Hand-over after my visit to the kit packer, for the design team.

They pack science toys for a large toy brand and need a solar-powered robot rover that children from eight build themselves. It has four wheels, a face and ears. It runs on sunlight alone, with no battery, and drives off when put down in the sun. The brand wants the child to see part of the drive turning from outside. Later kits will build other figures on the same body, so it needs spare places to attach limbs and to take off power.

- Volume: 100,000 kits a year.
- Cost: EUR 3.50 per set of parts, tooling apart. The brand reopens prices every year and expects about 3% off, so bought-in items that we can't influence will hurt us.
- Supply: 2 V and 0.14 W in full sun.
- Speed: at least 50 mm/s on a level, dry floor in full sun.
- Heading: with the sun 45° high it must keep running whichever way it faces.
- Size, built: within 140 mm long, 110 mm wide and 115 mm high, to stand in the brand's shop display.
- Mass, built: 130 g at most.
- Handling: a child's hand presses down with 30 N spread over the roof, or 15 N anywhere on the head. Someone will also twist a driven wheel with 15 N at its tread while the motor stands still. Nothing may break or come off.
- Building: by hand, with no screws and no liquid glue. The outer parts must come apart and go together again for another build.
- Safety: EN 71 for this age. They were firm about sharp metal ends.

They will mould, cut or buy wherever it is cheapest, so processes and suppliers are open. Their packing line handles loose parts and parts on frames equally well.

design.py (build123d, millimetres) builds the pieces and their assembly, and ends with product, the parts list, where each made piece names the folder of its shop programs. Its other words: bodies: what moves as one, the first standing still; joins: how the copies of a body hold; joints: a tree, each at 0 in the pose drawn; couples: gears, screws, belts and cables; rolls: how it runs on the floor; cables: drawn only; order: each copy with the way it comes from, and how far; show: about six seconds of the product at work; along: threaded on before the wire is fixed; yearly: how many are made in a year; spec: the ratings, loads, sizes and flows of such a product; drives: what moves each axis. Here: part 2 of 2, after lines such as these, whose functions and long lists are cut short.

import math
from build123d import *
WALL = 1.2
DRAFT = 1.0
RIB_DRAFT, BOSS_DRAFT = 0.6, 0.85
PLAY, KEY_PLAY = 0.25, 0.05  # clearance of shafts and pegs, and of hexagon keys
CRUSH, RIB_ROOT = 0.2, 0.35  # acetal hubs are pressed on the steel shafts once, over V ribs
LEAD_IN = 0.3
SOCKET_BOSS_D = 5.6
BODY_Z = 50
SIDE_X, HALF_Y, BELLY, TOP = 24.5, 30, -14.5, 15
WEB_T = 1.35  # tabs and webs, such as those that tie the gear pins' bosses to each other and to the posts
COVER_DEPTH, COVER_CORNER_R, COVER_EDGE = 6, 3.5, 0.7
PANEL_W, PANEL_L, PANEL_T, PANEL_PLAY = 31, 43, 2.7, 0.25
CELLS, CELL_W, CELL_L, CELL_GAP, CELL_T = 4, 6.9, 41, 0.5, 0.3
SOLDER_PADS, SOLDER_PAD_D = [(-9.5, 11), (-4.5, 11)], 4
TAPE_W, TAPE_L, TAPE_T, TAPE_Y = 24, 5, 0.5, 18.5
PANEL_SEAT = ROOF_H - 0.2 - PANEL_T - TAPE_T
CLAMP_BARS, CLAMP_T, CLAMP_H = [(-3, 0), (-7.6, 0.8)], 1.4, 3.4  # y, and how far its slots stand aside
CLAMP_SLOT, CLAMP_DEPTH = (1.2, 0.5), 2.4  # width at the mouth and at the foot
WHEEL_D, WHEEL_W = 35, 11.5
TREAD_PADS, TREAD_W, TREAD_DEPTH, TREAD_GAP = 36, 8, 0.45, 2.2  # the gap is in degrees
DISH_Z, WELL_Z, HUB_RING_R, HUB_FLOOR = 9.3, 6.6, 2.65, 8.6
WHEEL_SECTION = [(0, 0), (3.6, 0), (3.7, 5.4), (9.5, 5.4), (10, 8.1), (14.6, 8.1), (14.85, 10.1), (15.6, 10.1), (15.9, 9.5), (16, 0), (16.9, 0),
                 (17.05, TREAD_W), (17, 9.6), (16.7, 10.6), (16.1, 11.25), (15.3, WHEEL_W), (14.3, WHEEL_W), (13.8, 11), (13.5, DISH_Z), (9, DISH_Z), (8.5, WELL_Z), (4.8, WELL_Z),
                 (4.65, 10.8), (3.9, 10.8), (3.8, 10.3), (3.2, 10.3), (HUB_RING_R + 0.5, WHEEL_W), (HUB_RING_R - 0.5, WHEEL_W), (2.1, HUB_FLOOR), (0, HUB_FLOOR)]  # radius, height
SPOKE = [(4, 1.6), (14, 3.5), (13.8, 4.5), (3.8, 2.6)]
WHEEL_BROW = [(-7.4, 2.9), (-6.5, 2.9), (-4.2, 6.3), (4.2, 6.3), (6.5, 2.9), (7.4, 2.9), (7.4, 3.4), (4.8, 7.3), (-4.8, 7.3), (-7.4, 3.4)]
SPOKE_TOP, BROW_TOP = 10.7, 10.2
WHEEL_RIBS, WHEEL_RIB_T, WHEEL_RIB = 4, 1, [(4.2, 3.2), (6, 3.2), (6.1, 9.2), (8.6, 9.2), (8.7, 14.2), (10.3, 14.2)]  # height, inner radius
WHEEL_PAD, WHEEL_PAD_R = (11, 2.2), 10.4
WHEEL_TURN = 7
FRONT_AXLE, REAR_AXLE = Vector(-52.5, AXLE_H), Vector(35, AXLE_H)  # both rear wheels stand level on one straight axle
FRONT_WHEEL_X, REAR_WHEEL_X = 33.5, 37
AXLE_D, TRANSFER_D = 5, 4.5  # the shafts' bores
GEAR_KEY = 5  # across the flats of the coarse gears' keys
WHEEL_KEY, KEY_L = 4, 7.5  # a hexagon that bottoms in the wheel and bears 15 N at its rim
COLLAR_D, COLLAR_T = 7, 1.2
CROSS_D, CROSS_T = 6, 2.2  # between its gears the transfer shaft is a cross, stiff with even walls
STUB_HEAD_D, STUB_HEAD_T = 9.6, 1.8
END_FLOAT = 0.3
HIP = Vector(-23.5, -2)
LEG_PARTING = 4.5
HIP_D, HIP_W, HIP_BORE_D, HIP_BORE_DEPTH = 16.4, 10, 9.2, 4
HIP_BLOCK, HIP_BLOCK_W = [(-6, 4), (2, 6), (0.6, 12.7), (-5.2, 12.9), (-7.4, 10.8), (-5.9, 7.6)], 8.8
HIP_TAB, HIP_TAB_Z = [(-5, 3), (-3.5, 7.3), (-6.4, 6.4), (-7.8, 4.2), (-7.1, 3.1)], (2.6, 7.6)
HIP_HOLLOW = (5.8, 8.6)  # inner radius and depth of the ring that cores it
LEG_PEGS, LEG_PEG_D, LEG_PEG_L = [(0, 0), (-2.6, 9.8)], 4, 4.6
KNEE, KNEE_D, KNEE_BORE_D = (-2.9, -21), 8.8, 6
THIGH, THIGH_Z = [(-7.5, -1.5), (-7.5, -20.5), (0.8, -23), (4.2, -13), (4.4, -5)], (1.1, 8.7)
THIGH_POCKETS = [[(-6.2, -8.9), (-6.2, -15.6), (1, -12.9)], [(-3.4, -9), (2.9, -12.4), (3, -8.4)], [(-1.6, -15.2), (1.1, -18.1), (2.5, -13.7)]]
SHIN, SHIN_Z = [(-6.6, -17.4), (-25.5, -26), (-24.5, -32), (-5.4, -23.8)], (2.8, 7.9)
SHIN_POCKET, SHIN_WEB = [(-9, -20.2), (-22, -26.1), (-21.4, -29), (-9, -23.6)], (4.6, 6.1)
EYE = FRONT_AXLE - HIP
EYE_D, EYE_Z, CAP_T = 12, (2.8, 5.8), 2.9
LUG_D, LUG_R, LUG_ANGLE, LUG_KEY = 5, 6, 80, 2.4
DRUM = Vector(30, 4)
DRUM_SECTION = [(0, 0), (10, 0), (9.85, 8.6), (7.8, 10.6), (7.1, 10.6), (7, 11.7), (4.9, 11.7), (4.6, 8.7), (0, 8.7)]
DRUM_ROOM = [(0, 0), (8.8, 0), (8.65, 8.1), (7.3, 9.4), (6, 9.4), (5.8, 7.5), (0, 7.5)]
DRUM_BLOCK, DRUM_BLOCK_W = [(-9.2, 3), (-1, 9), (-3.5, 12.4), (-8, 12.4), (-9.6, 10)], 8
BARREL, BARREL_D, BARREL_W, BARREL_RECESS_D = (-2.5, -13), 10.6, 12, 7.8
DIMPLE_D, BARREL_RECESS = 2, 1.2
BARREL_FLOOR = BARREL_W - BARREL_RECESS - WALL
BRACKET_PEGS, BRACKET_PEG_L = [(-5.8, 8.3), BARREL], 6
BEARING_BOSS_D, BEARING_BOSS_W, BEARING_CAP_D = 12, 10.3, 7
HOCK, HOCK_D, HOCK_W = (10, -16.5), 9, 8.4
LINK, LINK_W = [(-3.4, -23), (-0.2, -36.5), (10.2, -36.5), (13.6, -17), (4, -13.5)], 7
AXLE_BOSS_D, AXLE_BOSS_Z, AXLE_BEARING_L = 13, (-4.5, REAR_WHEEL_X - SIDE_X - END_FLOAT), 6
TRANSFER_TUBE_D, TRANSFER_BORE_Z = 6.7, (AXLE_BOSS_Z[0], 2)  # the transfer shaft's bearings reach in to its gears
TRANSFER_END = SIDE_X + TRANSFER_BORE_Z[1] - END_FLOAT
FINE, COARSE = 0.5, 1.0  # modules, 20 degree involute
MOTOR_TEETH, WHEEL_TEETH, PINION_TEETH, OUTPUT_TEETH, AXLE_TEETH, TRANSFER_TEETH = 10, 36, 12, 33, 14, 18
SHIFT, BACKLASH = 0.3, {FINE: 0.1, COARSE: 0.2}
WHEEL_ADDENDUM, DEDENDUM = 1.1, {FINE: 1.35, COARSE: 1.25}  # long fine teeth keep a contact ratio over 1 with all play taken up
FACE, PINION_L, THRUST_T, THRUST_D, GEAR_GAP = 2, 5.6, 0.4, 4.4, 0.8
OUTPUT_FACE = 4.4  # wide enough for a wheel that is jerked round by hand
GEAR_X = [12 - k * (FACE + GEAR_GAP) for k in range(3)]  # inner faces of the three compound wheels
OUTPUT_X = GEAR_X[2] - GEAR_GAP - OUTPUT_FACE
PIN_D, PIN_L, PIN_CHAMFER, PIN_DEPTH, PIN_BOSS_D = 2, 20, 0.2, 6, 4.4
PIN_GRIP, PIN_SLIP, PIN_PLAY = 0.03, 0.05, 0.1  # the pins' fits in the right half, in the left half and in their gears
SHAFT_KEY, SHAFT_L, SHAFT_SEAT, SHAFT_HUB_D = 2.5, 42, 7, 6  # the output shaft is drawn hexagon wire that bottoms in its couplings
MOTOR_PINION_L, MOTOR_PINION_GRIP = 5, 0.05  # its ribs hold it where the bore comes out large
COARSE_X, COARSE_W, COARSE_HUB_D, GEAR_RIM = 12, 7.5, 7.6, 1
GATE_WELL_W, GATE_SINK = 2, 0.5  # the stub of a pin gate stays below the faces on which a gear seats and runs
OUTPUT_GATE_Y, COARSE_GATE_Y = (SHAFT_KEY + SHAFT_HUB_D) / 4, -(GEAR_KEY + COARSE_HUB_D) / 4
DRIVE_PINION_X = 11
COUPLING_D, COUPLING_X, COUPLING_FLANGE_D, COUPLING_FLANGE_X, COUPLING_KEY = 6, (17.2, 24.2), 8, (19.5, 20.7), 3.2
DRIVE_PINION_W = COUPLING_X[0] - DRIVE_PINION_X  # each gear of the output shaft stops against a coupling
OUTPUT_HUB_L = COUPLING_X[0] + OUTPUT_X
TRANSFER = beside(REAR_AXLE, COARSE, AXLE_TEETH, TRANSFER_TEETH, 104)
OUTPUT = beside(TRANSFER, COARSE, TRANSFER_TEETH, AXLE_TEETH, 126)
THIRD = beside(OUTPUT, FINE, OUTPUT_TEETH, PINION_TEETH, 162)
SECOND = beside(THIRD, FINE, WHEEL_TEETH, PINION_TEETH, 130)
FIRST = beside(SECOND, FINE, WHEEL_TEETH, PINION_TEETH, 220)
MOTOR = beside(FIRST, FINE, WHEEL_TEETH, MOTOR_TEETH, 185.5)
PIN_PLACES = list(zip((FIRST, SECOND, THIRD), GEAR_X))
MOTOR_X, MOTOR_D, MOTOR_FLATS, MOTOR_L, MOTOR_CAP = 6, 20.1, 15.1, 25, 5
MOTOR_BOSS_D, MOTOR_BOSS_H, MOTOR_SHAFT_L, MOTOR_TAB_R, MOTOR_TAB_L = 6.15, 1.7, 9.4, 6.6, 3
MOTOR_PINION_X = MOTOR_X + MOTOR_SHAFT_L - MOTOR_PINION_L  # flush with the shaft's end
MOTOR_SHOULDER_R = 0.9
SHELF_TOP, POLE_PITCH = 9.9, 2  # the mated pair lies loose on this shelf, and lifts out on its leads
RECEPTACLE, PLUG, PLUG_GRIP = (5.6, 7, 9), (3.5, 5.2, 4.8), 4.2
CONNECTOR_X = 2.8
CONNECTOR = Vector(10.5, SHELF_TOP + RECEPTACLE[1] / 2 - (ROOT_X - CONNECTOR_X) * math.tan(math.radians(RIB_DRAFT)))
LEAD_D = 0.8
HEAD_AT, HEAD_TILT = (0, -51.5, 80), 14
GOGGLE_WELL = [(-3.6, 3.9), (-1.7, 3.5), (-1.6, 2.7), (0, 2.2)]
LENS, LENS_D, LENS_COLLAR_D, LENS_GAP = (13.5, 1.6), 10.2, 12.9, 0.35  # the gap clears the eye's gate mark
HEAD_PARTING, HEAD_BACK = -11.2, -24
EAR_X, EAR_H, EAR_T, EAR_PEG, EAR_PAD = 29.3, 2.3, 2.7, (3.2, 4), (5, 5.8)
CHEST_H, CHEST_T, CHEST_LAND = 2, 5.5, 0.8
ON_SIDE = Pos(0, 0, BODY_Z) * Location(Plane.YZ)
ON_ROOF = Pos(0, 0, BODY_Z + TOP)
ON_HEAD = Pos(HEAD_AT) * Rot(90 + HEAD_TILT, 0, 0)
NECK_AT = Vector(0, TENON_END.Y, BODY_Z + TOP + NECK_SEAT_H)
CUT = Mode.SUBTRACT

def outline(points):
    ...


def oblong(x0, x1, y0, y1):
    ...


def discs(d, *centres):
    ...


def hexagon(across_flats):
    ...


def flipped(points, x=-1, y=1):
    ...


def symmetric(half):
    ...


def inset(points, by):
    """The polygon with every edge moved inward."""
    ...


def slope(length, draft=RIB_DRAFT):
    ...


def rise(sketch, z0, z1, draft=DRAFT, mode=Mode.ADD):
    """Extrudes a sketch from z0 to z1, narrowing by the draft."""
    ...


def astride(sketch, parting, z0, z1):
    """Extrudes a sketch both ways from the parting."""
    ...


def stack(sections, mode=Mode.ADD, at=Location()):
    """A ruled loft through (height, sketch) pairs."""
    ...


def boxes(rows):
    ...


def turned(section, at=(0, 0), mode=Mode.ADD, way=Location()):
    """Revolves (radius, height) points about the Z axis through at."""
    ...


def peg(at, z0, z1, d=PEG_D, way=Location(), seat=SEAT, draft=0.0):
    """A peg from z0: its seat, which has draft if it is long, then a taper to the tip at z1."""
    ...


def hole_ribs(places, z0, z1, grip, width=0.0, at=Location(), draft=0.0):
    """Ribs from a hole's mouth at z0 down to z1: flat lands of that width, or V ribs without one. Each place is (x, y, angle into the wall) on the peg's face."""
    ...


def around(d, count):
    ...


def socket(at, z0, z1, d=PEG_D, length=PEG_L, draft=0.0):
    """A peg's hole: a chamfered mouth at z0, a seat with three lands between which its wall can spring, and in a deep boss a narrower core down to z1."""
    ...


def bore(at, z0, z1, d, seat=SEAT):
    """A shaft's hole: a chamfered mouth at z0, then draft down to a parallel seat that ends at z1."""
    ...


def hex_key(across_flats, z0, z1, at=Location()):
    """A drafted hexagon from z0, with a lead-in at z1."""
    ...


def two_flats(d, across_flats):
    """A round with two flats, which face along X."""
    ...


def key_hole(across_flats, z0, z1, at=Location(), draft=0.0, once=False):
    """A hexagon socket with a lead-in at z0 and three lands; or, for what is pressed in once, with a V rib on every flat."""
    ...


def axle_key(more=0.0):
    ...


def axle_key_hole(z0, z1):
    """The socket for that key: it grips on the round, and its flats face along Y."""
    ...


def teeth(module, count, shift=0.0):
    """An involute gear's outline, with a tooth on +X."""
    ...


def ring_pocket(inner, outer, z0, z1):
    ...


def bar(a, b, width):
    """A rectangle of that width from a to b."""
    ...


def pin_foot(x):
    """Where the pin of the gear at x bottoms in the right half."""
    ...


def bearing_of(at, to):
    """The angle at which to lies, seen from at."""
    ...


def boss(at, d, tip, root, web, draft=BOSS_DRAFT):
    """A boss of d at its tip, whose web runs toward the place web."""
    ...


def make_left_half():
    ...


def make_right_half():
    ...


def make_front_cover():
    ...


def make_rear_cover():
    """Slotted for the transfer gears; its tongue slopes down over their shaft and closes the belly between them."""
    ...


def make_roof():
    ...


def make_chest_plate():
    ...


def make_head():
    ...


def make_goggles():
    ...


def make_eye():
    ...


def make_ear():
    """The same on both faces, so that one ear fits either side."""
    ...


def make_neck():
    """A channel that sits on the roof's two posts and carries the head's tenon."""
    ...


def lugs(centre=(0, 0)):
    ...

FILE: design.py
def make_left_leg():
    floor, web = HIP_W - HIP_BORE_DEPTH, THIGH_Z[0] + WALL
    hip_r, lean = HIP_D / 2, slope(LEG_PARTING, DRAFT)
    with BuildPart() as leg:
        turned([(0, 0), (hip_r - lean, 0), (hip_r, LEG_PARTING), (hip_r - lean, HIP_W - 0.4), (hip_r - 0.5, HIP_W), (0, HIP_W)])
        astride(outline(HIP_BLOCK), LEG_PARTING, 0, HIP_BLOCK_W)
        astride(outline(HIP_TAB), LEG_PARTING, *HIP_TAB_Z)
        astride(outline(THIGH), LEG_PARTING, *THIGH_Z)
        astride(discs(KNEE_D, KNEE), LEG_PARTING, *THIGH_Z)
        astride(outline(SHIN), LEG_PARTING, *SHIN_Z)
        rise(discs(EYE_D + 0.6, EYE), SHIN_Z[1], EYE_Z[1], mode=CUT)
        astride(discs(EYE_D, EYE), LEG_PARTING, *EYE_Z)
        astride(discs(LUG_D, *lugs(EYE)), LEG_PARTING, *EYE_Z)
        for at in lugs(EYE):
            hex_key(LUG_KEY, EYE_Z[1], EYE_Z[1] + CAP_T - 0.3, Pos(at) * Rot(0, 0, LUG_ANGLE))
        bore(EYE, *EYE_Z, AXLE_D)
        bore((0, 0), HIP_W, floor + 1, HIP_BORE_D, seat=0.5)
        rise(discs(HIP_BORE_D - 1.2), floor + 1, floor, mode=CUT)
        tube, (ring, deep) = (LEG_PEG_D + PLAY) / 2 + WALL, HIP_HOLLOW
        turned([(tube, 0), (hip_r - WALL, 0), (hip_r - WALL - slope(deep, DRAFT), deep), (ring, deep), (ring - 0.1, floor - WALL), (tube + 0.1, floor - WALL)], mode=CUT)
        for at, deep in zip(LEG_PEGS, (floor - WALL, HIP_BLOCK_W - WALL)):
            socket(at, 0, deep, LEG_PEG_D, LEG_PEG_L, RIB_DRAFT)
        for pocket in THIGH_POCKETS:
            rise(outline(pocket), THIGH_Z[1], web, mode=CUT)
        rise(discs(KNEE_BORE_D, KNEE), THIGH_Z[1], web, mode=CUT)
        for z0, z1 in zip(SHIN_Z, SHIN_WEB):
            rise(outline(SHIN_POCKET), z0, z1, 3, CUT)
    return leg.part


def make_right_leg():
    with BuildPart() as leg:
        add(make_left_leg())
        mirror(about=Plane.XY, mode=Mode.REPLACE)
    return leg.part


def make_bearing_cap():
    """The outer half of a leg's eye."""
    with BuildPart() as cap:
        for d, centres in ((EYE_D, [(0, 0)]), (LUG_D, lugs())):
            for at in centres:
                turned([(0, 0), (d / 2 - 0.3, 0), (d / 2, 0.3), (d / 2 - 0.05, CAP_T - 0.3), (d / 2 - 0.35, CAP_T), (0, CAP_T)], at)
        bore((0, 0), 0, CAP_T, AXLE_D)
        for at in lugs():
            key_hole(LUG_KEY, 0, CAP_T, Pos(at) * Rot(0, 0, LUG_ANGLE), RIB_DRAFT)
    return cap.part


def drum_room():
    """The drum's hollow, round the boss of its peg."""
    with BuildPart() as room:
        turned(DRUM_ROOM)
        rise(discs(SOCKET_BOSS_D, BRACKET_PEGS[0]), max(z for _, z in DRUM_ROOM), 0, RIB_DRAFT, CUT)
    return room.part


def make_left_bracket():
    shaft, axle, (inner, outer) = TRANSFER - DRUM, REAR_AXLE - DRUM, AXLE_BOSS_Z
    cups = [(BARREL, BARREL_D, BARREL_W, BARREL_RECESS + WALL), (shaft, BEARING_BOSS_D, BEARING_BOSS_W, WALL), (HOCK, HOCK_D, HOCK_W, 2.2)]  # centre, diameter, width, end wall
    with BuildPart() as bracket:
        turned(DRUM_SECTION)
        rise(outline(DRUM_BLOCK), 0, DRUM_BLOCK_W)
        rise(outline(LINK), 0, LINK_W)
        for at, d, width, _ in cups:
            rise(discs(d, at), 0, width)
        rise(discs(BEARING_CAP_D, shaft), BEARING_BOSS_W, BEARING_BOSS_W + 0.8, 20)
        rise(discs(BARREL_RECESS_D, BARREL), BARREL_W, BARREL_W - BARREL_RECESS, 5, CUT)
        rise(discs(HOCK_D - 2 * WALL, HOCK), HOCK_W, HOCK_W - 0.8, 5, CUT)
        # Cored from the body's side, with a tube for each peg and shaft
        add(drum_room(), mode=CUT)
        rise(outline(inset(LINK, WALL)) - discs(AXLE_BOSS_D + 0.2, axle), 0, LINK_W - WALL, mode=CUT)
        for at, d, width, end in cups:
            rise(discs(d - 2 * WALL, at) - discs(2 * DRUM_SECTION[1][0]), 0, width - end, mode=CUT)
        rise(bar(shaft, BARREL, 5.2), 0, BEARING_BOSS_W - WALL - 0.3, mode=CUT)
        astride(discs(AXLE_BOSS_D, axle), 0, inner, outer)
        rise(discs(AXLE_BOSS_D - 2 * WALL, axle), inner, outer - WALL, RIB_DRAFT, CUT)
        rise(discs(AXLE_D + 2 * WALL, axle), outer - WALL, outer - AXLE_BEARING_L)
        # Four ribs steady the axle beside its pinion, and webs tie the transfer shaft's tube and the lower peg's boss to the walls
        for reach in (Vector(AXLE_BOSS_D - WALL, 0) / 2, Vector(0, AXLE_BOSS_D - WALL) / 2):
            rise(bar(axle - reach, axle + reach, WALL), outer - WALL, inner, RIB_DRAFT)
        bore(axle, inner, outer, AXLE_D)
        for to in (BARREL, shaft - ((BEARING_BOSS_D - WALL) / 2, 0)):
            rise(bar(shaft, to, WALL), BEARING_BOSS_W - WALL / 2, 0, RIB_DRAFT)
        rise(bar(BARREL, Vector(BARREL).normalized() * (DRUM_SECTION[1][0] - WALL / 2), 2.5 * WALL), BARREL_FLOOR + WALL / 2, 0, RIB_DRAFT)
        boss(shaft, TRANSFER_TUBE_D - 2 * slope(TRANSFER_BORE_Z[0]), TRANSFER_BORE_Z[0], BEARING_BOSS_W - WALL, BARREL, RIB_DRAFT)
        bore(shaft, *TRANSFER_BORE_Z, TRANSFER_D)
        rise(discs(TRANSFER_D - 0.8, shaft), TRANSFER_BORE_Z[1], BEARING_BOSS_W - WALL, mode=CUT)
        boss(BARREL, SOCKET_BOSS_D - 0.4, 0, BARREL_FLOOR + WALL / 2, shaft, RIB_DRAFT)
        for at, deep in zip(BRACKET_PEGS, (DRUM_BLOCK_W - WALL, BARREL_FLOOR)):
            socket(at, 0, deep, length=BRACKET_PEG_L, draft=RIB_DRAFT)
        rise(discs(DIMPLE_D, BARREL), BARREL_W, BARREL_FLOOR, mode=CUT)
        rise(discs(DIMPLE_D), DRUM_SECTION[-1][1], DRUM_ROOM[-1][1], mode=CUT)
    return bracket.part


def make_right_bracket():
    with BuildPart() as bracket:
        add(make_left_bracket())
        mirror(about=Plane.XY, mode=Mode.REPLACE)
    return bracket.part


def tread(less):
    """The tread's outline, drawn in by less: flat pads with V grooves between."""
    r, pitch, gap = WHEEL_D / 2 - less, 360 / TREAD_PADS, TREAD_GAP + 2 * math.degrees(2 * less / WHEEL_D)
    corners = [(r, gap / 2), (r, pitch - gap / 2), (r - TREAD_DEPTH - 0.2, pitch)]
    return outline([tuple(Vector(radius, 0).rotate(Axis.Z, k * pitch + a))[:2] for k in range(TREAD_PADS) for radius, a in corners])


def make_wheel():
    rim = WHEEL_D / 2 - WALL
    with BuildPart() as tyre:
        stack([(0.4, tread(slope(TREAD_W))), (TREAD_W, tread(0))])
        rise(discs(2 * rim), 0, TREAD_W, 0, CUT)
    with BuildSketch() as pads:
        with Locations((0, WHEEL_PAD_R), (0, -WHEEL_PAD_R)):
            SlotOverall(*WHEEL_PAD)
    with BuildPart() as wheel:
        turned(WHEEL_SECTION)
        for k in range(WHEEL_RIBS):
            rows = [(z, r, WHEEL_RIB_T / 2 + slope(z - WHEEL_RIB[0][0])) for z, r in WHEEL_RIB]
            stack(boxes([(z, r, rim, -t, t) for z, r, t in rows]), at=Rot(0, 0, (k + 0.5) * 360 / WHEEL_RIBS))
        for up in (-1, 1):
            for s in (-1, 1):
                rise(outline(flipped(SPOKE, s, up)), WELL_Z, SPOKE_TOP)
            rise(outline(flipped(WHEEL_BROW, 1, up)), WELL_Z, BROW_TOP, RIB_DRAFT)
        rise(pads.sketch, DISH_Z, DISH_Z + 0.4, 10)
        key_hole(WHEEL_KEY, 0, KEY_L, draft=RIB_DRAFT)
        add(tyre.part)
    return wheel.part


def make_stub_axle():
    journal, r, mean = FRONT_WHEEL_X - SIDE_X - EYE_Z[0] + END_FLOAT, STUB_HEAD_D / 2, (AXLE_D - PLAY) / 2
    lean = slope(journal / 2)
    with BuildPart() as stub:
        turned([(0, -STUB_HEAD_T), (r - 0.5, -STUB_HEAD_T), (r - 0.03, 0.5 - STUB_HEAD_T), (r, 0), (mean + lean, 0), (mean - lean, journal), (0, journal)])
        hex_key(WHEEL_KEY, journal, journal + KEY_L)
    return stub.part


def gear_shaft(end, d, waist, key):
    """A shaft along X, of the section waist, with a collar, a key and a journal at each side. key gives the key's outline, grown by so much."""
    collar, r, neck = COARSE_X - COLLAR_T, (d - PLAY) / 2, COARSE_W - LEAD_IN
    with BuildPart() as shaft:
        for s in (-1, 1):
            way = Rot(0, 90 * s, 0)
            extrude(waist.face().moved(way), collar)
            turned([(0, collar), (COLLAR_D / 2, collar), (COLLAR_D / 2, COARSE_X), (0, COARSE_X)], way=way)
            stack([(0, key(0)), (neck, key(0)), (COARSE_W, key(d - PLAY - GEAR_KEY - 0.1))], at=way * Pos(0, 0, COARSE_X))
            turned([(0, COARSE_X), (r, COARSE_X), (r, end - LEAD_IN), (r - 0.2, end), (0, end)], way=way)
    return shaft.part


def make_rear_axle():
    with BuildPart() as axle:
        add(gear_shaft(REAR_WHEEL_X, AXLE_D, discs(AXLE_D - PLAY), axle_key))
        for s in (-1, 1):
            hex_key(WHEEL_KEY, REAR_WHEEL_X, REAR_WHEEL_X + KEY_L, Rot(0, 90 * s, 0) * Rot(0, 0, 30))
    return axle.part


def make_transfer_shaft():
    with BuildSketch() as cross:
        Rectangle(CROSS_D, CROSS_T)
        Rectangle(CROSS_T, CROSS_D)
        Circle(CROSS_D / 2, mode=Mode.INTERSECT)
    with BuildPart() as shaft:
        add(gear_shaft(TRANSFER_END, TRANSFER_D, cross.sketch, lambda more: Rot(0, 0, 30) * hexagon(GEAR_KEY + more)))
    return shaft.part


# ---- Gears
def webbed_gear(module, count, width, hub_d, shift=0.0):
    """Teeth on a rim, a web in the middle and a hub."""
    rim = module * (count / 2 - DEDENDUM[module] + shift) - GEAR_RIM
    deep = min((width - WEB_T) / 2, 2 * rim - hub_d)
    with BuildPart() as gear:
        rise(teeth(module, count, shift), 0, width, 0)
        ring_pocket(hub_d / 2, rim, 0, deep)
        ring_pocket(hub_d / 2, rim, width, width - deep)
    return gear.part


def gate_well(y, face):
    """A notch with radial sides across a hub's end at face, round its pin gate at y."""
    side = [(GATE_WELL_W / 2 * reach / y, reach) for reach in (y - WALL, y + WALL)]
    rise(outline(symmetric(side)), face, face - GATE_SINK, 10, CUT)


def make_axle_pinion():
    """An even number of teeth, symmetric about both axes of its key, so that it is in step however it is put on."""
    with BuildPart() as pinion:
        add(webbed_gear(COARSE, AXLE_TEETH, COARSE_W, COARSE_HUB_D))
        for face in (0, COARSE_W):
            axle_key_hole(face, COARSE_W / 2)
        gate_well(COARSE_GATE_Y, COARSE_W)
    return pinion.part


def make_transfer_gear():
    """Three teeth to each flat of its hexagon, so that it too is in step however it is put on."""
    with BuildPart() as gear:
        add(webbed_gear(COARSE, TRANSFER_TEETH, COARSE_W, COARSE_HUB_D))
        for face in (0, COARSE_W):
            key_hole(GEAR_KEY, face, COARSE_W / 2)
        gate_well(COARSE_GATE_Y, COARSE_W)
    return gear.part

def make_drive_pinion():
    with BuildPart() as pinion:
        add(webbed_gear(COARSE, AXLE_TEETH, DRIVE_PINION_W, SHAFT_HUB_D))
        key_hole(SHAFT_KEY, 0, DRIVE_PINION_W, once=True)
    return pinion.part


def make_output_gear():
    with BuildPart() as gear:
        add(webbed_gear(FINE, OUTPUT_TEETH, OUTPUT_FACE, SHAFT_HUB_D, -SHIFT))
        rise(discs(SHAFT_HUB_D), 0, -OUTPUT_HUB_L, RIB_DRAFT)
        bore((0, 0), -OUTPUT_HUB_L, OUTPUT_FACE - SHAFT_SEAT, SHAFT_KEY + 0.9, seat=LEAD_IN)
        key_hole(SHAFT_KEY, OUTPUT_FACE - SHAFT_SEAT, OUTPUT_FACE, once=True)
        gate_well(OUTPUT_GATE_Y, OUTPUT_FACE)
    return gear.part


def make_compound_gear():
    with BuildPart() as gear:
        rise(teeth(FINE, WHEEL_TEETH, -SHIFT), 0, FACE, 0)
        rise(teeth(FINE, PINION_TEETH, SHIFT), 0, -PINION_L, 0)
        rise(discs(THRUST_D), FACE, FACE + THRUST_T)
        ring_pocket(THRUST_D / 2 + 0.5, FINE * WHEEL_TEETH / 2 - 2, FACE, FACE - GATE_SINK)
        bore((0, 0), -PINION_L, FACE + THRUST_T, PIN_D + PIN_PLAY, PINION_L + FACE + THRUST_T)
    return gear.part


def make_motor_pinion():
    with BuildPart() as pinion:
        rise(teeth(FINE, MOTOR_TEETH, SHIFT), 0, MOTOR_PINION_L, 0)
        bore((0, 0), 0, MOTOR_PINION_L, PIN_D - MOTOR_PINION_GRIP, MOTOR_PINION_L)
        hole_ribs(around(PIN_D, 3), 0, MOTOR_PINION_L, CRUSH)
    return pinion.part


def make_coupling():
    """The output shaft's journal. Its outer socket is free in this build."""
    (x0, x1), (f0, f1), hub = COUPLING_X, COUPLING_FLANGE_X, SHAFT_KEY / 2 + WALL
    r, flange = COUPLING_D / 2, COUPLING_FLANGE_D / 2
    section = [(0, x0), (hub, x0), (hub + 0.05, f0), (flange, f0), (flange, f1), (r, f1), (r, x1 - LEAD_IN), (r - LEAD_IN, x1), (0, x1)]
    with BuildPart() as coupling:
        turned([(radius, x - x0) for radius, x in section])
        key_hole(SHAFT_KEY, 0, SHAFT_L / 2 - x0, once=True)
        key_hole(COUPLING_KEY, x1 - x0, SHAFT_L / 2 + 1 - x0)
    return coupling.part


def make_output_shaft():
    with BuildPart() as shaft:
        rise(hexagon(SHAFT_KEY), 0, SHAFT_L, 0)
    return shaft.part


def make_gear_pin():
    with BuildPart() as pin:
        Cylinder(PIN_D / 2, PIN_L, align=(Align.CENTER, Align.CENTER, Align.MIN))
        chamfer(pin.edges().filter_by(GeomType.CIRCLE), PIN_CHAMFER)
    return pin.part


# ---- Bought units
def can(less):
    return two_flats(MOTOR_D - less, MOTOR_FLATS - less)


def make_motor():
    with BuildPart() as motor:
        rise(can(0), 0, MOTOR_CAP - MOTOR_L, 0)
        fillet(motor.faces().sort_by(Axis.Z)[-1].edges(), MOTOR_SHOULDER_R)
        rise(can(1), MOTOR_CAP - MOTOR_L, -MOTOR_L, 0)
        rise(discs(MOTOR_BOSS_D), -MOTOR_L - MOTOR_TAB_L / 2, MOTOR_BOSS_H, 0)
        rise(discs(PIN_D + 0.04), MOTOR_BOSS_H, -MOTOR_BOSS_H - 1, 0, CUT)
        for s in (-1, 1):
            rise(oblong(-1, 1, s * MOTOR_TAB_R - 0.2, s * MOTOR_TAB_R + 0.2), -MOTOR_L, -MOTOR_L - MOTOR_TAB_L, 0)  # terminals
    return motor.part


def make_motor_shaft():
    with BuildPart() as shaft:
        peg((0, 0), -MOTOR_BOSS_H - 0.9, MOTOR_SHAFT_L, PIN_D, seat=MOTOR_L)
    return shaft.part


def cells():
    with BuildSketch() as sketch:
        with GridLocations(CELL_W + CELL_GAP, 1, CELLS, 1):
            Rectangle(CELL_W, CELL_L)
    return sketch.sketch


def make_solar_panel():
    with BuildPart() as panel:
        rise(oblong(-PANEL_W / 2, PANEL_W / 2, -PANEL_L / 2, PANEL_L / 2), 0, PANEL_T, 0)
        fillet(panel.edges().filter_by(Axis.Z), 0.8)
        rise(cells(), PANEL_T, PANEL_T - CELL_T, 0, CUT)
        rise(discs(SOLDER_PAD_D, *SOLDER_PADS), 0, 0.1, 0, CUT)
    return panel.part


def make_solar_cells():
    with BuildPart() as silicon:
        rise(cells(), PANEL_T, PANEL_T - CELL_T, 0)
    return silicon.part


def make_solder_pads():
    with BuildPart() as pads:
        rise(discs(SOLDER_PAD_D, *SOLDER_PADS), 0, 0.1, 0)
    return pads.part


def make_adhesive_pad():
    with BuildPart() as pad:
        rise(oblong(-TAPE_W / 2, TAPE_W / 2, -TAPE_L / 2, TAPE_L / 2), 0, TAPE_T, 0)
    return pad.part


def plug_outline():
    """The section of the plug's nose, with the rib that keys it."""
    w, h = PLUG[0] / 2, PLUG[1] / 2
    return outline([(-w, -h), (w, -h), (w, -0.8), (w + 0.4, -0.8), (w + 0.4, 0.8), (w, 0.8), (w, h), (-w, h)])


def make_receptacle():
    w, h, length = RECEPTACLE
    with BuildPart() as receptacle:
        rise(oblong(-w / 2, w / 2, -h / 2, h / 2), 0, length, 0)
        rise(plug_outline(), length, length - PLUG[2], 0, CUT)
    return receptacle.part


def make_plug():
    w, h, _ = RECEPTACLE
    with BuildPart() as plug:
        rise(plug_outline(), 0, -PLUG[2], 0)
        stack(boxes([(z, w / 2 - less, less - h / 2, h / 2 - less) for z, less in ((0, 0.4), (1, 0.1), (PLUG_GRIP, 0))]))
    return plug.part


# ---- Places
def on_side(centre, x, turn=0.0):
    """On a cross axis of the body, with Z toward +x."""
    return ON_SIDE * Pos(centre.X, centre.Y, x) * Rot(0, 0, turn)


def outward(centre, x, side, turn=0.0):
    """The same, with Z pointing away from the middle on that side."""
    return on_side(centre, side * x, turn) * Rot(0, 90 - 90 * side, 0)


def in_mesh(centre, count, turn, mate, mate_count):
    """The angle at which the gear at mate has a gap for the tooth of the one at centre."""
    way = bearing_of(centre, mate)
    return way + 180 + (180 + (way - turn) * count) % 360 / mate_count


def point(centre, x):
    return [x, centre.X, centre.Y + BODY_Z]


TRANSFER_TURN = in_mesh(REAR_AXLE, AXLE_TEETH, WHEEL_TURN, TRANSFER, TRANSFER_TEETH)
OUTPUT_TURN = in_mesh(TRANSFER, TRANSFER_TEETH, TRANSFER_TURN, OUTPUT, AXLE_TEETH)
THIRD_TURN = in_mesh(OUTPUT, OUTPUT_TEETH, OUTPUT_TURN, THIRD, PINION_TEETH)
SECOND_TURN = in_mesh(THIRD, WHEEL_TEETH, THIRD_TURN, SECOND, PINION_TEETH)
FIRST_TURN = in_mesh(SECOND, WHEEL_TEETH, SECOND_TURN, FIRST, PINION_TEETH)
MOTOR_TURN = in_mesh(FIRST, WHEEL_TEETH, FIRST_TURN, MOTOR, MOTOR_TEETH)
PANEL_Z = PANEL_SEAT + TAPE_T
ON_SHELF = outward(CONNECTOR, CONNECTOR_X, -1) * Rot(-RIB_DRAFT, 0, 0)
EAR_AT = (ON_HEAD * Pos(0, EAR_H, HEAD_PARTING)).position
SIDES = (1, -1)  # copy 1 is on the left, copy 2 on the right

if __name__ == "__main__":
    wheel, compound, pinion, transfer_gear, coupling = make_wheel(), make_compound_gear(), make_axle_pinion(), make_transfer_gear(), make_coupling()
    stub, cap, eye, ear, pin, tape = make_stub_axle(), make_bearing_cap(), make_eye(), make_ear(), make_gear_pin(), make_adhesive_pad()
    along_x = Rot(0, 0, 90) * Rot(0, -90, 0)
    assembly = Compound(children=[
        ON_SIDE * make_right_half(),  # Right body half-1
        ON_SIDE * make_left_half(),  # Left body half-1
        Pos(0, -HALF_Y, BODY_Z) * Rot(90, 0, 0) * make_front_cover(),  # Front cover-1
        Pos(0, HALF_Y, BODY_Z) * Rot(0, 0, 180) * Rot(90, 0, 0) * make_rear_cover(),  # Rear cover-1
        ON_ROOF * make_roof(),  # Roof-1
        *[ON_ROOF * Pos(0, s * TAPE_Y, PANEL_SEAT) * tape for s in SIDES],  # Adhesive pad
        ON_ROOF * Pos(0, 0, PANEL_Z) * make_solar_panel(),  # Solar panel-1
        ON_ROOF * Pos(0, 0, PANEL_Z) * make_solar_cells(),  # Solar cells-1
        ON_ROOF * Pos(0, 0, PANEL_Z) * make_solder_pads(),  # Solar panel terminals-1
        ON_SHELF * make_receptacle(),  # Motor lead socket-1
        ON_SHELF * Pos(0, 0, RECEPTACLE[2]) * make_plug(),  # Panel lead plug-1
        on_side(MOTOR, MOTOR_X) * make_motor(),  # Motor-1
        on_side(MOTOR, MOTOR_X) * make_motor_shaft(),  # Motor shaft-1
        on_side(MOTOR, MOTOR_PINION_X, MOTOR_TURN) * make_motor_pinion(),  # Motor pinion-1
        *[on_side(at, pin_foot(x)) * pin for at, x in PIN_PLACES],  # Gear pin
        *[on_side(at, x, turn) * compound for (at, x), turn in zip(PIN_PLACES, (FIRST_TURN, SECOND_TURN, THIRD_TURN))],  # Compound gear
        on_side(OUTPUT, -SHAFT_L / 2, OUTPUT_TURN) * make_output_shaft(),  # Output shaft-1
        on_side(OUTPUT, OUTPUT_X, OUTPUT_TURN) * make_output_gear(),  # Output gear-1
        on_side(OUTPUT, DRIVE_PINION_X, OUTPUT_TURN) * make_drive_pinion(),  # Drive pinion-1
        *[outward(OUTPUT, COUPLING_X[0], s, OUTPUT_TURN) * coupling for s in SIDES],  # Output coupling
        on_side(TRANSFER, 0, TRANSFER_TURN) * along_x * make_transfer_shaft(),  # Transfer shaft-1
        *[on_side(TRANSFER, x, TRANSFER_TURN) * transfer_gear for x in (COARSE_X, -COARSE_X - COARSE_W)],  # Transfer gear
        on_side(REAR_AXLE, 0, WHEEL_TURN) * along_x * make_rear_axle(),  # Rear axle-1
        on_side(REAR_AXLE, COARSE_X, WHEEL_TURN) * pinion,  # Teal axle pinion-1
        on_side(REAR_AXLE, -COARSE_X - COARSE_W, WHEEL_TURN) * pinion,  # Blue axle pinion-1
        on_side(DRUM, SIDE_X) * make_left_bracket(),  # Left rear bracket-1
        on_side(DRUM, -SIDE_X) * make_right_bracket(),  # Right rear bracket-1
        on_side(HIP, SIDE_X) * make_left_leg(),  # Left front leg-1
        on_side(HIP, -SIDE_X) * make_right_leg(),  # Right front leg-1
        *[outward(FRONT_AXLE, SIDE_X + EYE_Z[1], s, (s - 1) * (90 - LUG_ANGLE)) * cap for s in SIDES],  # Bearing cap
        *[outward(FRONT_AXLE, SIDE_X + EYE_Z[0] - END_FLOAT, s, WHEEL_TURN) * stub for s in SIDES],  # Stub axle
        *[outward(at, x, s, WHEEL_TURN) * wheel for at, x in ((FRONT_AXLE, FRONT_WHEEL_X), (REAR_AXLE, REAR_WHEEL_X)) for s in SIDES],  # Wheel
        Pos(0, -HALF_Y - COVER_DEPTH, BODY_Z + CHEST_H) * Rot(90, 0, 0) * make_chest_plate(),  # Chest plate-1
        Pos(NECK_AT) * make_neck(),  # Neck-1
        ON_HEAD * make_head(),  # Head-1
        ON_HEAD * make_goggles(),  # Goggles-1
        *[ON_HEAD * Pos(s * LENS[0], LENS[1], GOGGLE_WELL[0][0]) * eye for s in SIDES],  # Eye
        *[Pos(s * (EAR_X + EAR_T / 2), EAR_AT.Y, EAR_AT.Z) * Location(Plane.YZ) * ear for s in SIDES],  # Ear
    ])

WHITE, PALE, TEAL, GREY, DARK = "#e8e4e3 plastic", "#d2cccb plastic", "#1f807e plastic", "#5e5a59 plastic", "#4a4848 plastic"
ACETAL = "acetal (POM)"
MOULDED = {
    "Right body half": ("ABS", WHITE), "Left body half": ("ABS", WHITE), "Front cover": ("ABS", WHITE), "Rear cover": ("ABS", WHITE), "Roof": ("ABS", WHITE),
    "Head": ("ABS", WHITE), "Neck": ("ABS", "#77736f plastic"), "Goggles": ("ABS", DARK), "Eye": ("ABS", "#1a6fe0 plastic"), "Ear": ("ABS", TEAL), "Chest plate": ("ABS", TEAL),
    "Left front leg": ("ABS", TEAL), "Right front leg": ("ABS", TEAL), "Bearing cap": ("ABS", TEAL), "Left rear bracket": ("ABS", PALE), "Right rear bracket": ("ABS", PALE),
    "Wheel": ("ABS", GREY), "Stub axle": (ACETAL, TEAL), "Rear axle": (ACETAL, TEAL), "Transfer shaft": (ACETAL, TEAL), "Transfer gear": (ACETAL, TEAL),
    "Drive pinion": (ACETAL, TEAL), "Output coupling": (ACETAL, DARK), "Output gear": (ACETAL, "#d8402c plastic"), "Compound gear": (ACETAL, "#8fb9a0 plastic"), "Motor pinion": (ACETAL, WHITE),
}
MOTOR_NAME = "small brushed DC motor 130, solar winding, 2 V, 60 mA, 3600 rpm"
PANEL_NAME = "small solar panel 2 V 0.14 W, 43 x 31 x 2.7, epoxy"
CONNECTOR_NAME = "wire-to-wire connector, 2.0 mm pitch, 2 poles, keyed, 2 A, with leads"
RATIO = WHEEL_TEETH / MOTOR_TEETH * (WHEEL_TEETH / PINION_TEETH) ** 2 * OUTPUT_TEETH / PINION_TEETH
MOTOR_RPM, NM_PER_AMP = 3600, 0.004
EFFICIENCY = 0.45  # six meshes and the plain bearings of six shafts, run dry; a dab of grease on pins and journals gives a third more
IDLE_AMPS, RUNNING_AMPS, SHORTED_PANEL_AMPS = 0.028, 0.06, 0.08  # in full sun; the panel, not the winding, limits the current at stall
AXLE_NM_PER_AMP = NM_PER_AMP * RATIO * EFFICIENCY
LEFT, RIGHT, UP, DOWN, AHEAD, ASTERN = [1, 0, 0], [-1, 0, 0], [0, 0, 1], [0, 0, -1], [0, -1, 0], [0, 1, 0]
FACING = list(Vector(0, -1, 0).rotate(Axis.X, HEAD_TILT))


def hinge(name, centre, x=0):
    return {"name": name, "type": "hinge", "on": "frame", "moves": name, "at": point(centre, x), "axis": LEFT}


def mesh(follows, drive, follower, driver, follower_teeth, driver_teeth):
    return {"follows": follows, "drive": drive, "ratio": -driver_teeth / follower_teeth, "between": [follower, driver]}


def put(copies, way, travel):
    return {"put": copies.split(", "), "from": way, "travel": travel}


def lead(colour, *stations):
    return {"d": LEAD_D, "finish": colour + " plastic", "through": [["frame", list(at), way] for at, way in stations]}


def poles(along, side):
    """Where a lead leaves the mated connector, so far along it."""
    return tuple((ON_SHELF * Pos(0, side * POLE_PITCH / 2, along)).position)


def slack(stations, side):
    """The red lead lies above a pair's middle line, and the black one below it."""
    return [([x, y, BODY_Z + h + side * POLE_PITCH / 2], way) for x, y, h, way in stations]


def panel_lead(colour, pad, side):
    x, y = pad
    seat = BODY_Z + TOP + PANEL_SEAT
    clamped = [([x + aside, mid + end * CLAMP_T / 2, seat - CLAMP_DEPTH + LEAD_D / 2], AHEAD) for mid, aside in CLAMP_BARS for end in (1, -1)]
    hanging = ([x, y - 3.5, seat - 3], AHEAD)
    return lead(colour, ([x, y, seat + TAPE_T], DOWN), hanging, *clamped, *slack(PANEL_LOOP, side), (poles(RECEPTACLE[2] + PLUG_GRIP, side), LEFT))


def motor_lead(colour, side, *rising):
    tab = point(MOTOR + (1, side * MOTOR_TAB_R), TERMINAL_X)
    behind = [(point(MOTOR + at, x), way) for at, x, way in rising]
    return lead(colour, (tab, ASTERN), *behind, *slack(MOTOR_LOOP, side), (poles(0, side), RIGHT))


TERMINAL_X = MOTOR_X - MOTOR_L - MOTOR_TAB_L / 2
# The slack of both pairs lies in loops over the motor: x, y, height above the body's middle, heading
MOTOR_LOOP = [(-15.5, -6.5, 13.2, LEFT), (-11.5, -11, 13.4, AHEAD), (-11.5, -15, 13.4, AHEAD), (-5.5, -21, 13.4, LEFT), (0.6, -15, 13.4, ASTERN), (0.6, 7, CONNECTOR.Y, ASTERN)]
PANEL_LOOP = [(-5.5, -16, 19.5, [-0.2, -1, -0.3]), (-11, -21, 18.5, RIGHT), (-16.5, -15, 18.5, ASTERN), (-17, -6, 18, [-0.1, 1, -0.2]), (-19.3, 7.2, CONNECTOR.Y + 0.2, ASTERN)]

product = {
    "name": "Solar robot rover",
    "yearly": 100000,
    "pieces": {
        **{name: {"folder": name.lower().replace(" ", "_"), "material": material, "finish": finish} for name, (material, finish) in MOULDED.items()},
        "Teal axle pinion": {"folder": "axle_pinion", "material": ACETAL, "finish": TEAL},
        "Blue axle pinion": {"folder": "axle_pinion", "material": ACETAL, "finish": "#17497a plastic"},
        "Output shaft": {"folder": "output_shaft", "material": "stainless steel 304", "finish": "steel"},
        "Gear pin": {"bought": "ISO2338 2x20"},
        "Motor": {"bought": MOTOR_NAME, "material": "steel", "finish": "zinc steel", "grams": 16.6},
        "Motor shaft": {"bought": MOTOR_NAME, "material": "steel", "finish": "steel", "grams": 0.27},
        "Solar panel": {"bought": PANEL_NAME, "material": "fibreglass and epoxy", "finish": "black plastic", "grams": 5.4},
        "Solar cells": {"bought": PANEL_NAME, "material": "silicon", "finish": "#1b2238 plastic", "grams": 0.8},
        "Solar panel terminals": {"bought": PANEL_NAME, "material": "tinned copper", "finish": "tinned", "grams": 0.02},
        "Adhesive pad": {"bought": "double-sided adhesive foam pad 24 x 5 x 0.5", "material": "foam", "finish": "white plastic", "grams": 0.02},
        "Motor lead socket": {"bought": CONNECTOR_NAME, "material": "PA6", "finish": "white plastic", "grams": 0.5},
        "Panel lead plug": {"bought": CONNECTOR_NAME, "material": "PA6", "finish": "white plastic", "grams": 0.4},
    },
    "bodies": {
        "frame": ["Right body half-1"],
        "rear axle": ["Rear axle-1", "Teal axle pinion-1", "Blue axle pinion-1", "Wheel-3", "Wheel-4"],
        "transfer shaft": ["Transfer shaft-1", "Transfer gear-1", "Transfer gear-2"],
        "output shaft": ["Output shaft-1", "Output gear-1", "Drive pinion-1", "Output coupling-1", "Output coupling-2"],
        "third gear": ["Compound gear-3"], "second gear": ["Compound gear-2"], "first gear": ["Compound gear-1"],
        "rotor": ["Motor shaft-1", "Motor pinion-1"],
        "left front wheel": ["Wheel-1", "Stub axle-1"], "right front wheel": ["Wheel-2", "Stub axle-2"],
    },
    # A press here is a peg, tenon or key between springy lands, which a hand pushes together and pulls apart; the steel parts go in once.
    "joins": [
        ["Left body half-1", "Right body half-1", "press"],
        *[[f"{end} cover-1", f"{side} body half-1", "press"] for end in ("Front", "Rear") for side in ("Left", "Right")],
        *[[f"{side} {limb}-1", f"{side} body half-1", "press"] for limb in ("front leg", "rear bracket") for side in ("Left", "Right")],
        *[["Roof-1", f"{side} body half-1", "snap"] for side in ("Left", "Right")],
        *[[f"Adhesive pad-{k}", to, "glue"] for k in (1, 2) for to in ("Roof-1", "Solar panel-1")],
        ["Solar cells-1", "Solar panel-1", "glue"],  # they come potted in its epoxy
        ["Motor lead socket-1", "Right body half-1", "rests"],
        *[[f"Gear pin-{k}", "Right body half-1", "press"] for k in (1, 2, 3)],
        ["Motor pinion-1", "Motor shaft-1", "press"],
        *[[copy, "Output shaft-1", "press"] for copy in ("Output gear-1", "Drive pinion-1", "Output coupling-1", "Output coupling-2")],
        *[[f"Transfer gear-{k}", "Transfer shaft-1", "press"] for k in (1, 2)],
        *[[copy, "Rear axle-1", "press"] for copy in ("Teal axle pinion-1", "Blue axle pinion-1", "Wheel-3", "Wheel-4")],
        *[[f"Wheel-{k}", f"Stub axle-{k}", "press"] for k in (1, 2)],
        ["Bearing cap-1", "Left front leg-1", "press"], ["Bearing cap-2", "Right front leg-1", "press"],
        ["Chest plate-1", "Front cover-1", "press"], ["Neck-1", "Roof-1", "press"], ["Head-1", "Neck-1", "press"], ["Goggles-1", "Head-1", "press"],
        *[[f"Eye-{k}", "Goggles-1", "press"] for k in (1, 2)],
        *[[f"Ear-{k}", "Head-1", "press"] for k in (1, 2)],
    ],
    "joints": [
        hinge("rear axle", REAR_AXLE), hinge("transfer shaft", TRANSFER), hinge("output shaft", OUTPUT),
        hinge("third gear", THIRD, GEAR_X[2]), hinge("second gear", SECOND, GEAR_X[1]), hinge("first gear", FIRST, GEAR_X[0]), hinge("rotor", MOTOR, MOTOR_X),
        hinge("left front wheel", FRONT_AXLE, SIDE_X + EYE_Z[1]), hinge("right front wheel", FRONT_AXLE, -SIDE_X - EYE_Z[1]),
    ],
    # Listed from the axle back, though the power runs from the rotor to the axle
    "couples": [
        mesh("transfer shaft", "rear axle", "Transfer gear-1", "Teal axle pinion-1", TRANSFER_TEETH, AXLE_TEETH),
        mesh("transfer shaft", "rear axle", "Transfer gear-2", "Blue axle pinion-1", TRANSFER_TEETH, AXLE_TEETH),
        mesh("output shaft", "transfer shaft", "Drive pinion-1", "Transfer gear-1", AXLE_TEETH, TRANSFER_TEETH),
        mesh("third gear", "output shaft", "Compound gear-3", "Output gear-1", PINION_TEETH, OUTPUT_TEETH),
        mesh("second gear", "third gear", "Compound gear-2", "Compound gear-3", PINION_TEETH, WHEEL_TEETH),
        mesh("first gear", "second gear", "Compound gear-1", "Compound gear-2", PINION_TEETH, WHEEL_TEETH),
        mesh("rotor", "first gear", "Motor pinion-1", "Compound gear-1", MOTOR_TEETH, WHEEL_TEETH),
    ],
    "drives": [{"joint": "rear axle", "by": ["Motor-1", "Motor shaft-1"], "rated": round((RUNNING_AMPS - IDLE_AMPS) * AXLE_NM_PER_AMP, 4),
                "peak": round((SHORTED_PANEL_AMPS - IDLE_AMPS) * AXLE_NM_PER_AMP, 4), "speed": round(MOTOR_RPM * 6 / RATIO)}],
    "rolls": {"along": AHEAD, "wheels": [["rear axle", "Wheel-3", "Wheel-4"], ["left front wheel", "Wheel-1"], ["right front wheel", "Wheel-2"]], "driven_by": "rear axle"},
    # One rail: the solar panel, 2 V and 70 mA in full sun. Its red and black leads end in the keyed plug; the motor's pair runs from the socket to its two terminals.
    # The motor takes 60 mA, and no more than the panel's 80 mA when stalled; the connector bears 2 A. With 0.16 W at most it needs no fuse.
    # The kit has no switch, driver or sensor: shade or the plug stops it. The leads let the roof lie beside the body, with the connector out in the open between them.
    "cables": [
        panel_lead("red", SOLDER_PADS[0], 1), panel_lead("black", SOLDER_PADS[1], -1),
        motor_lead("red", 1, ((6, 9.6), TERMINAL_X, [0.1, 1, 1])),
        motor_lead("black", -1, ((4.8, -3), TERMINAL_X, UP), ((5.2, 3), TERMINAL_X, [0, 0.25, 1]), ((9, 8.6), TERMINAL_X + 0.5, [0.35, 0.7, 1])),
    ],
    "order": [
        {"put": ["Right body half-1"]},
        put("Gear pin-1, Gear pin-2, Gear pin-3", LEFT, 10),
        {"group": "motor", "steps": [{"put": ["Motor-1", "Motor shaft-1"]}, put("Motor pinion-1", LEFT, 10)]},
        put("@motor", LEFT, 45),
        {"group": "output", "steps": [{"put": ["Output shaft-1"]}, put("Output coupling-2", RIGHT, 10), put("Output gear-1", LEFT, 45)]},
        put("@output", LEFT, 50),
        put("Compound gear-3", LEFT, 25), put("Compound gear-2", LEFT, 25), put("Compound gear-1", LEFT, 25),
        put("Drive pinion-1", LEFT, 15), put("Output coupling-1", LEFT, 10),
        put("Left body half-1", LEFT, 30),
        put("Front cover-1", AHEAD, 10), put("Rear cover-1", ASTERN, 15),
        {"group": "roof", "steps": [{"put": ["Roof-1"]}, put("Adhesive pad-1, Adhesive pad-2", UP, 10), put("Solar panel-1, Solar cells-1, Solar panel terminals-1", UP, 10)]},
        # The connector hangs outside on its leads until here; it is mated in the open and laid on its shelf
        {"group": "connector", "steps": [{"put": ["Motor lead socket-1"]}, put("Panel lead plug-1", list(Plane(ON_SHELF).z_dir), 10)]},
        put("@connector", UP, 15),
        put("@roof", UP, 15),
        {"group": "transfer", "steps": [{"put": ["Transfer shaft-1"]}, put("Transfer gear-1", LEFT, 25), put("Transfer gear-2", RIGHT, 25)]},
        # The body lies on its roof from here, so that the shaft rests in place until the brackets take it
        put("@transfer", list((Vector(point(TRANSFER, 0)) - Vector(point(OUTPUT, 0))).normalized()), 25),
        put("Right rear bracket-1", RIGHT, 15),
        {"group": "axle", "steps": [{"put": ["Rear axle-1"]}, put("Teal axle pinion-1", LEFT, 35), put("Blue axle pinion-1", RIGHT, 35)]},
        {"put": ["@axle"], "path": [[26, 0, 0], [0, 0, -25]]},
        put("Left rear bracket-1", LEFT, 30),
        put("Wheel-3", LEFT, 12), put("Wheel-4", RIGHT, 12),
        {"group": "left leg", "steps": [{"put": ["Left front leg-1"]}, put("Bearing cap-1", LEFT, 8), put("Stub axle-1", RIGHT, 20), put("Wheel-1", LEFT, 12)]},
        put("@left leg", LEFT, 15),
        {"group": "right leg", "steps": [{"put": ["Right front leg-1"]}, put("Bearing cap-2", RIGHT, 8), put("Stub axle-2", LEFT, 20), put("Wheel-2", RIGHT, 12)]},
        put("@right leg", RIGHT, 15),
        put("Chest plate-1", AHEAD, 10),
        put("Neck-1", UP, 15),
        {"group": "head", "steps": [{"put": ["Head-1"]}, put("Goggles-1", FACING, 22), put("Eye-1, Eye-2", FACING, 10), put("Ear-1", LEFT, 8), put("Ear-2", RIGHT, 8)]},
        put("@head", UP, 20),
    ],
    "show": [{"move": {"rear axle": turn}, "seconds": seconds, "steady": True} for turn, seconds in ((480, 2), (570, 1.5), (1170, 2.5))],
    "spec": {
        "size": [97, 122.5, 101.5], "volts": 2, "watts": 0.14,
        "grams": 100,
        "loads": [{"on": "Roof-1", "newtons": 30, "way": DOWN}, {"on": "Head-1", "newtons": 15, "way": DOWN}],  # a child's hand
    },
}
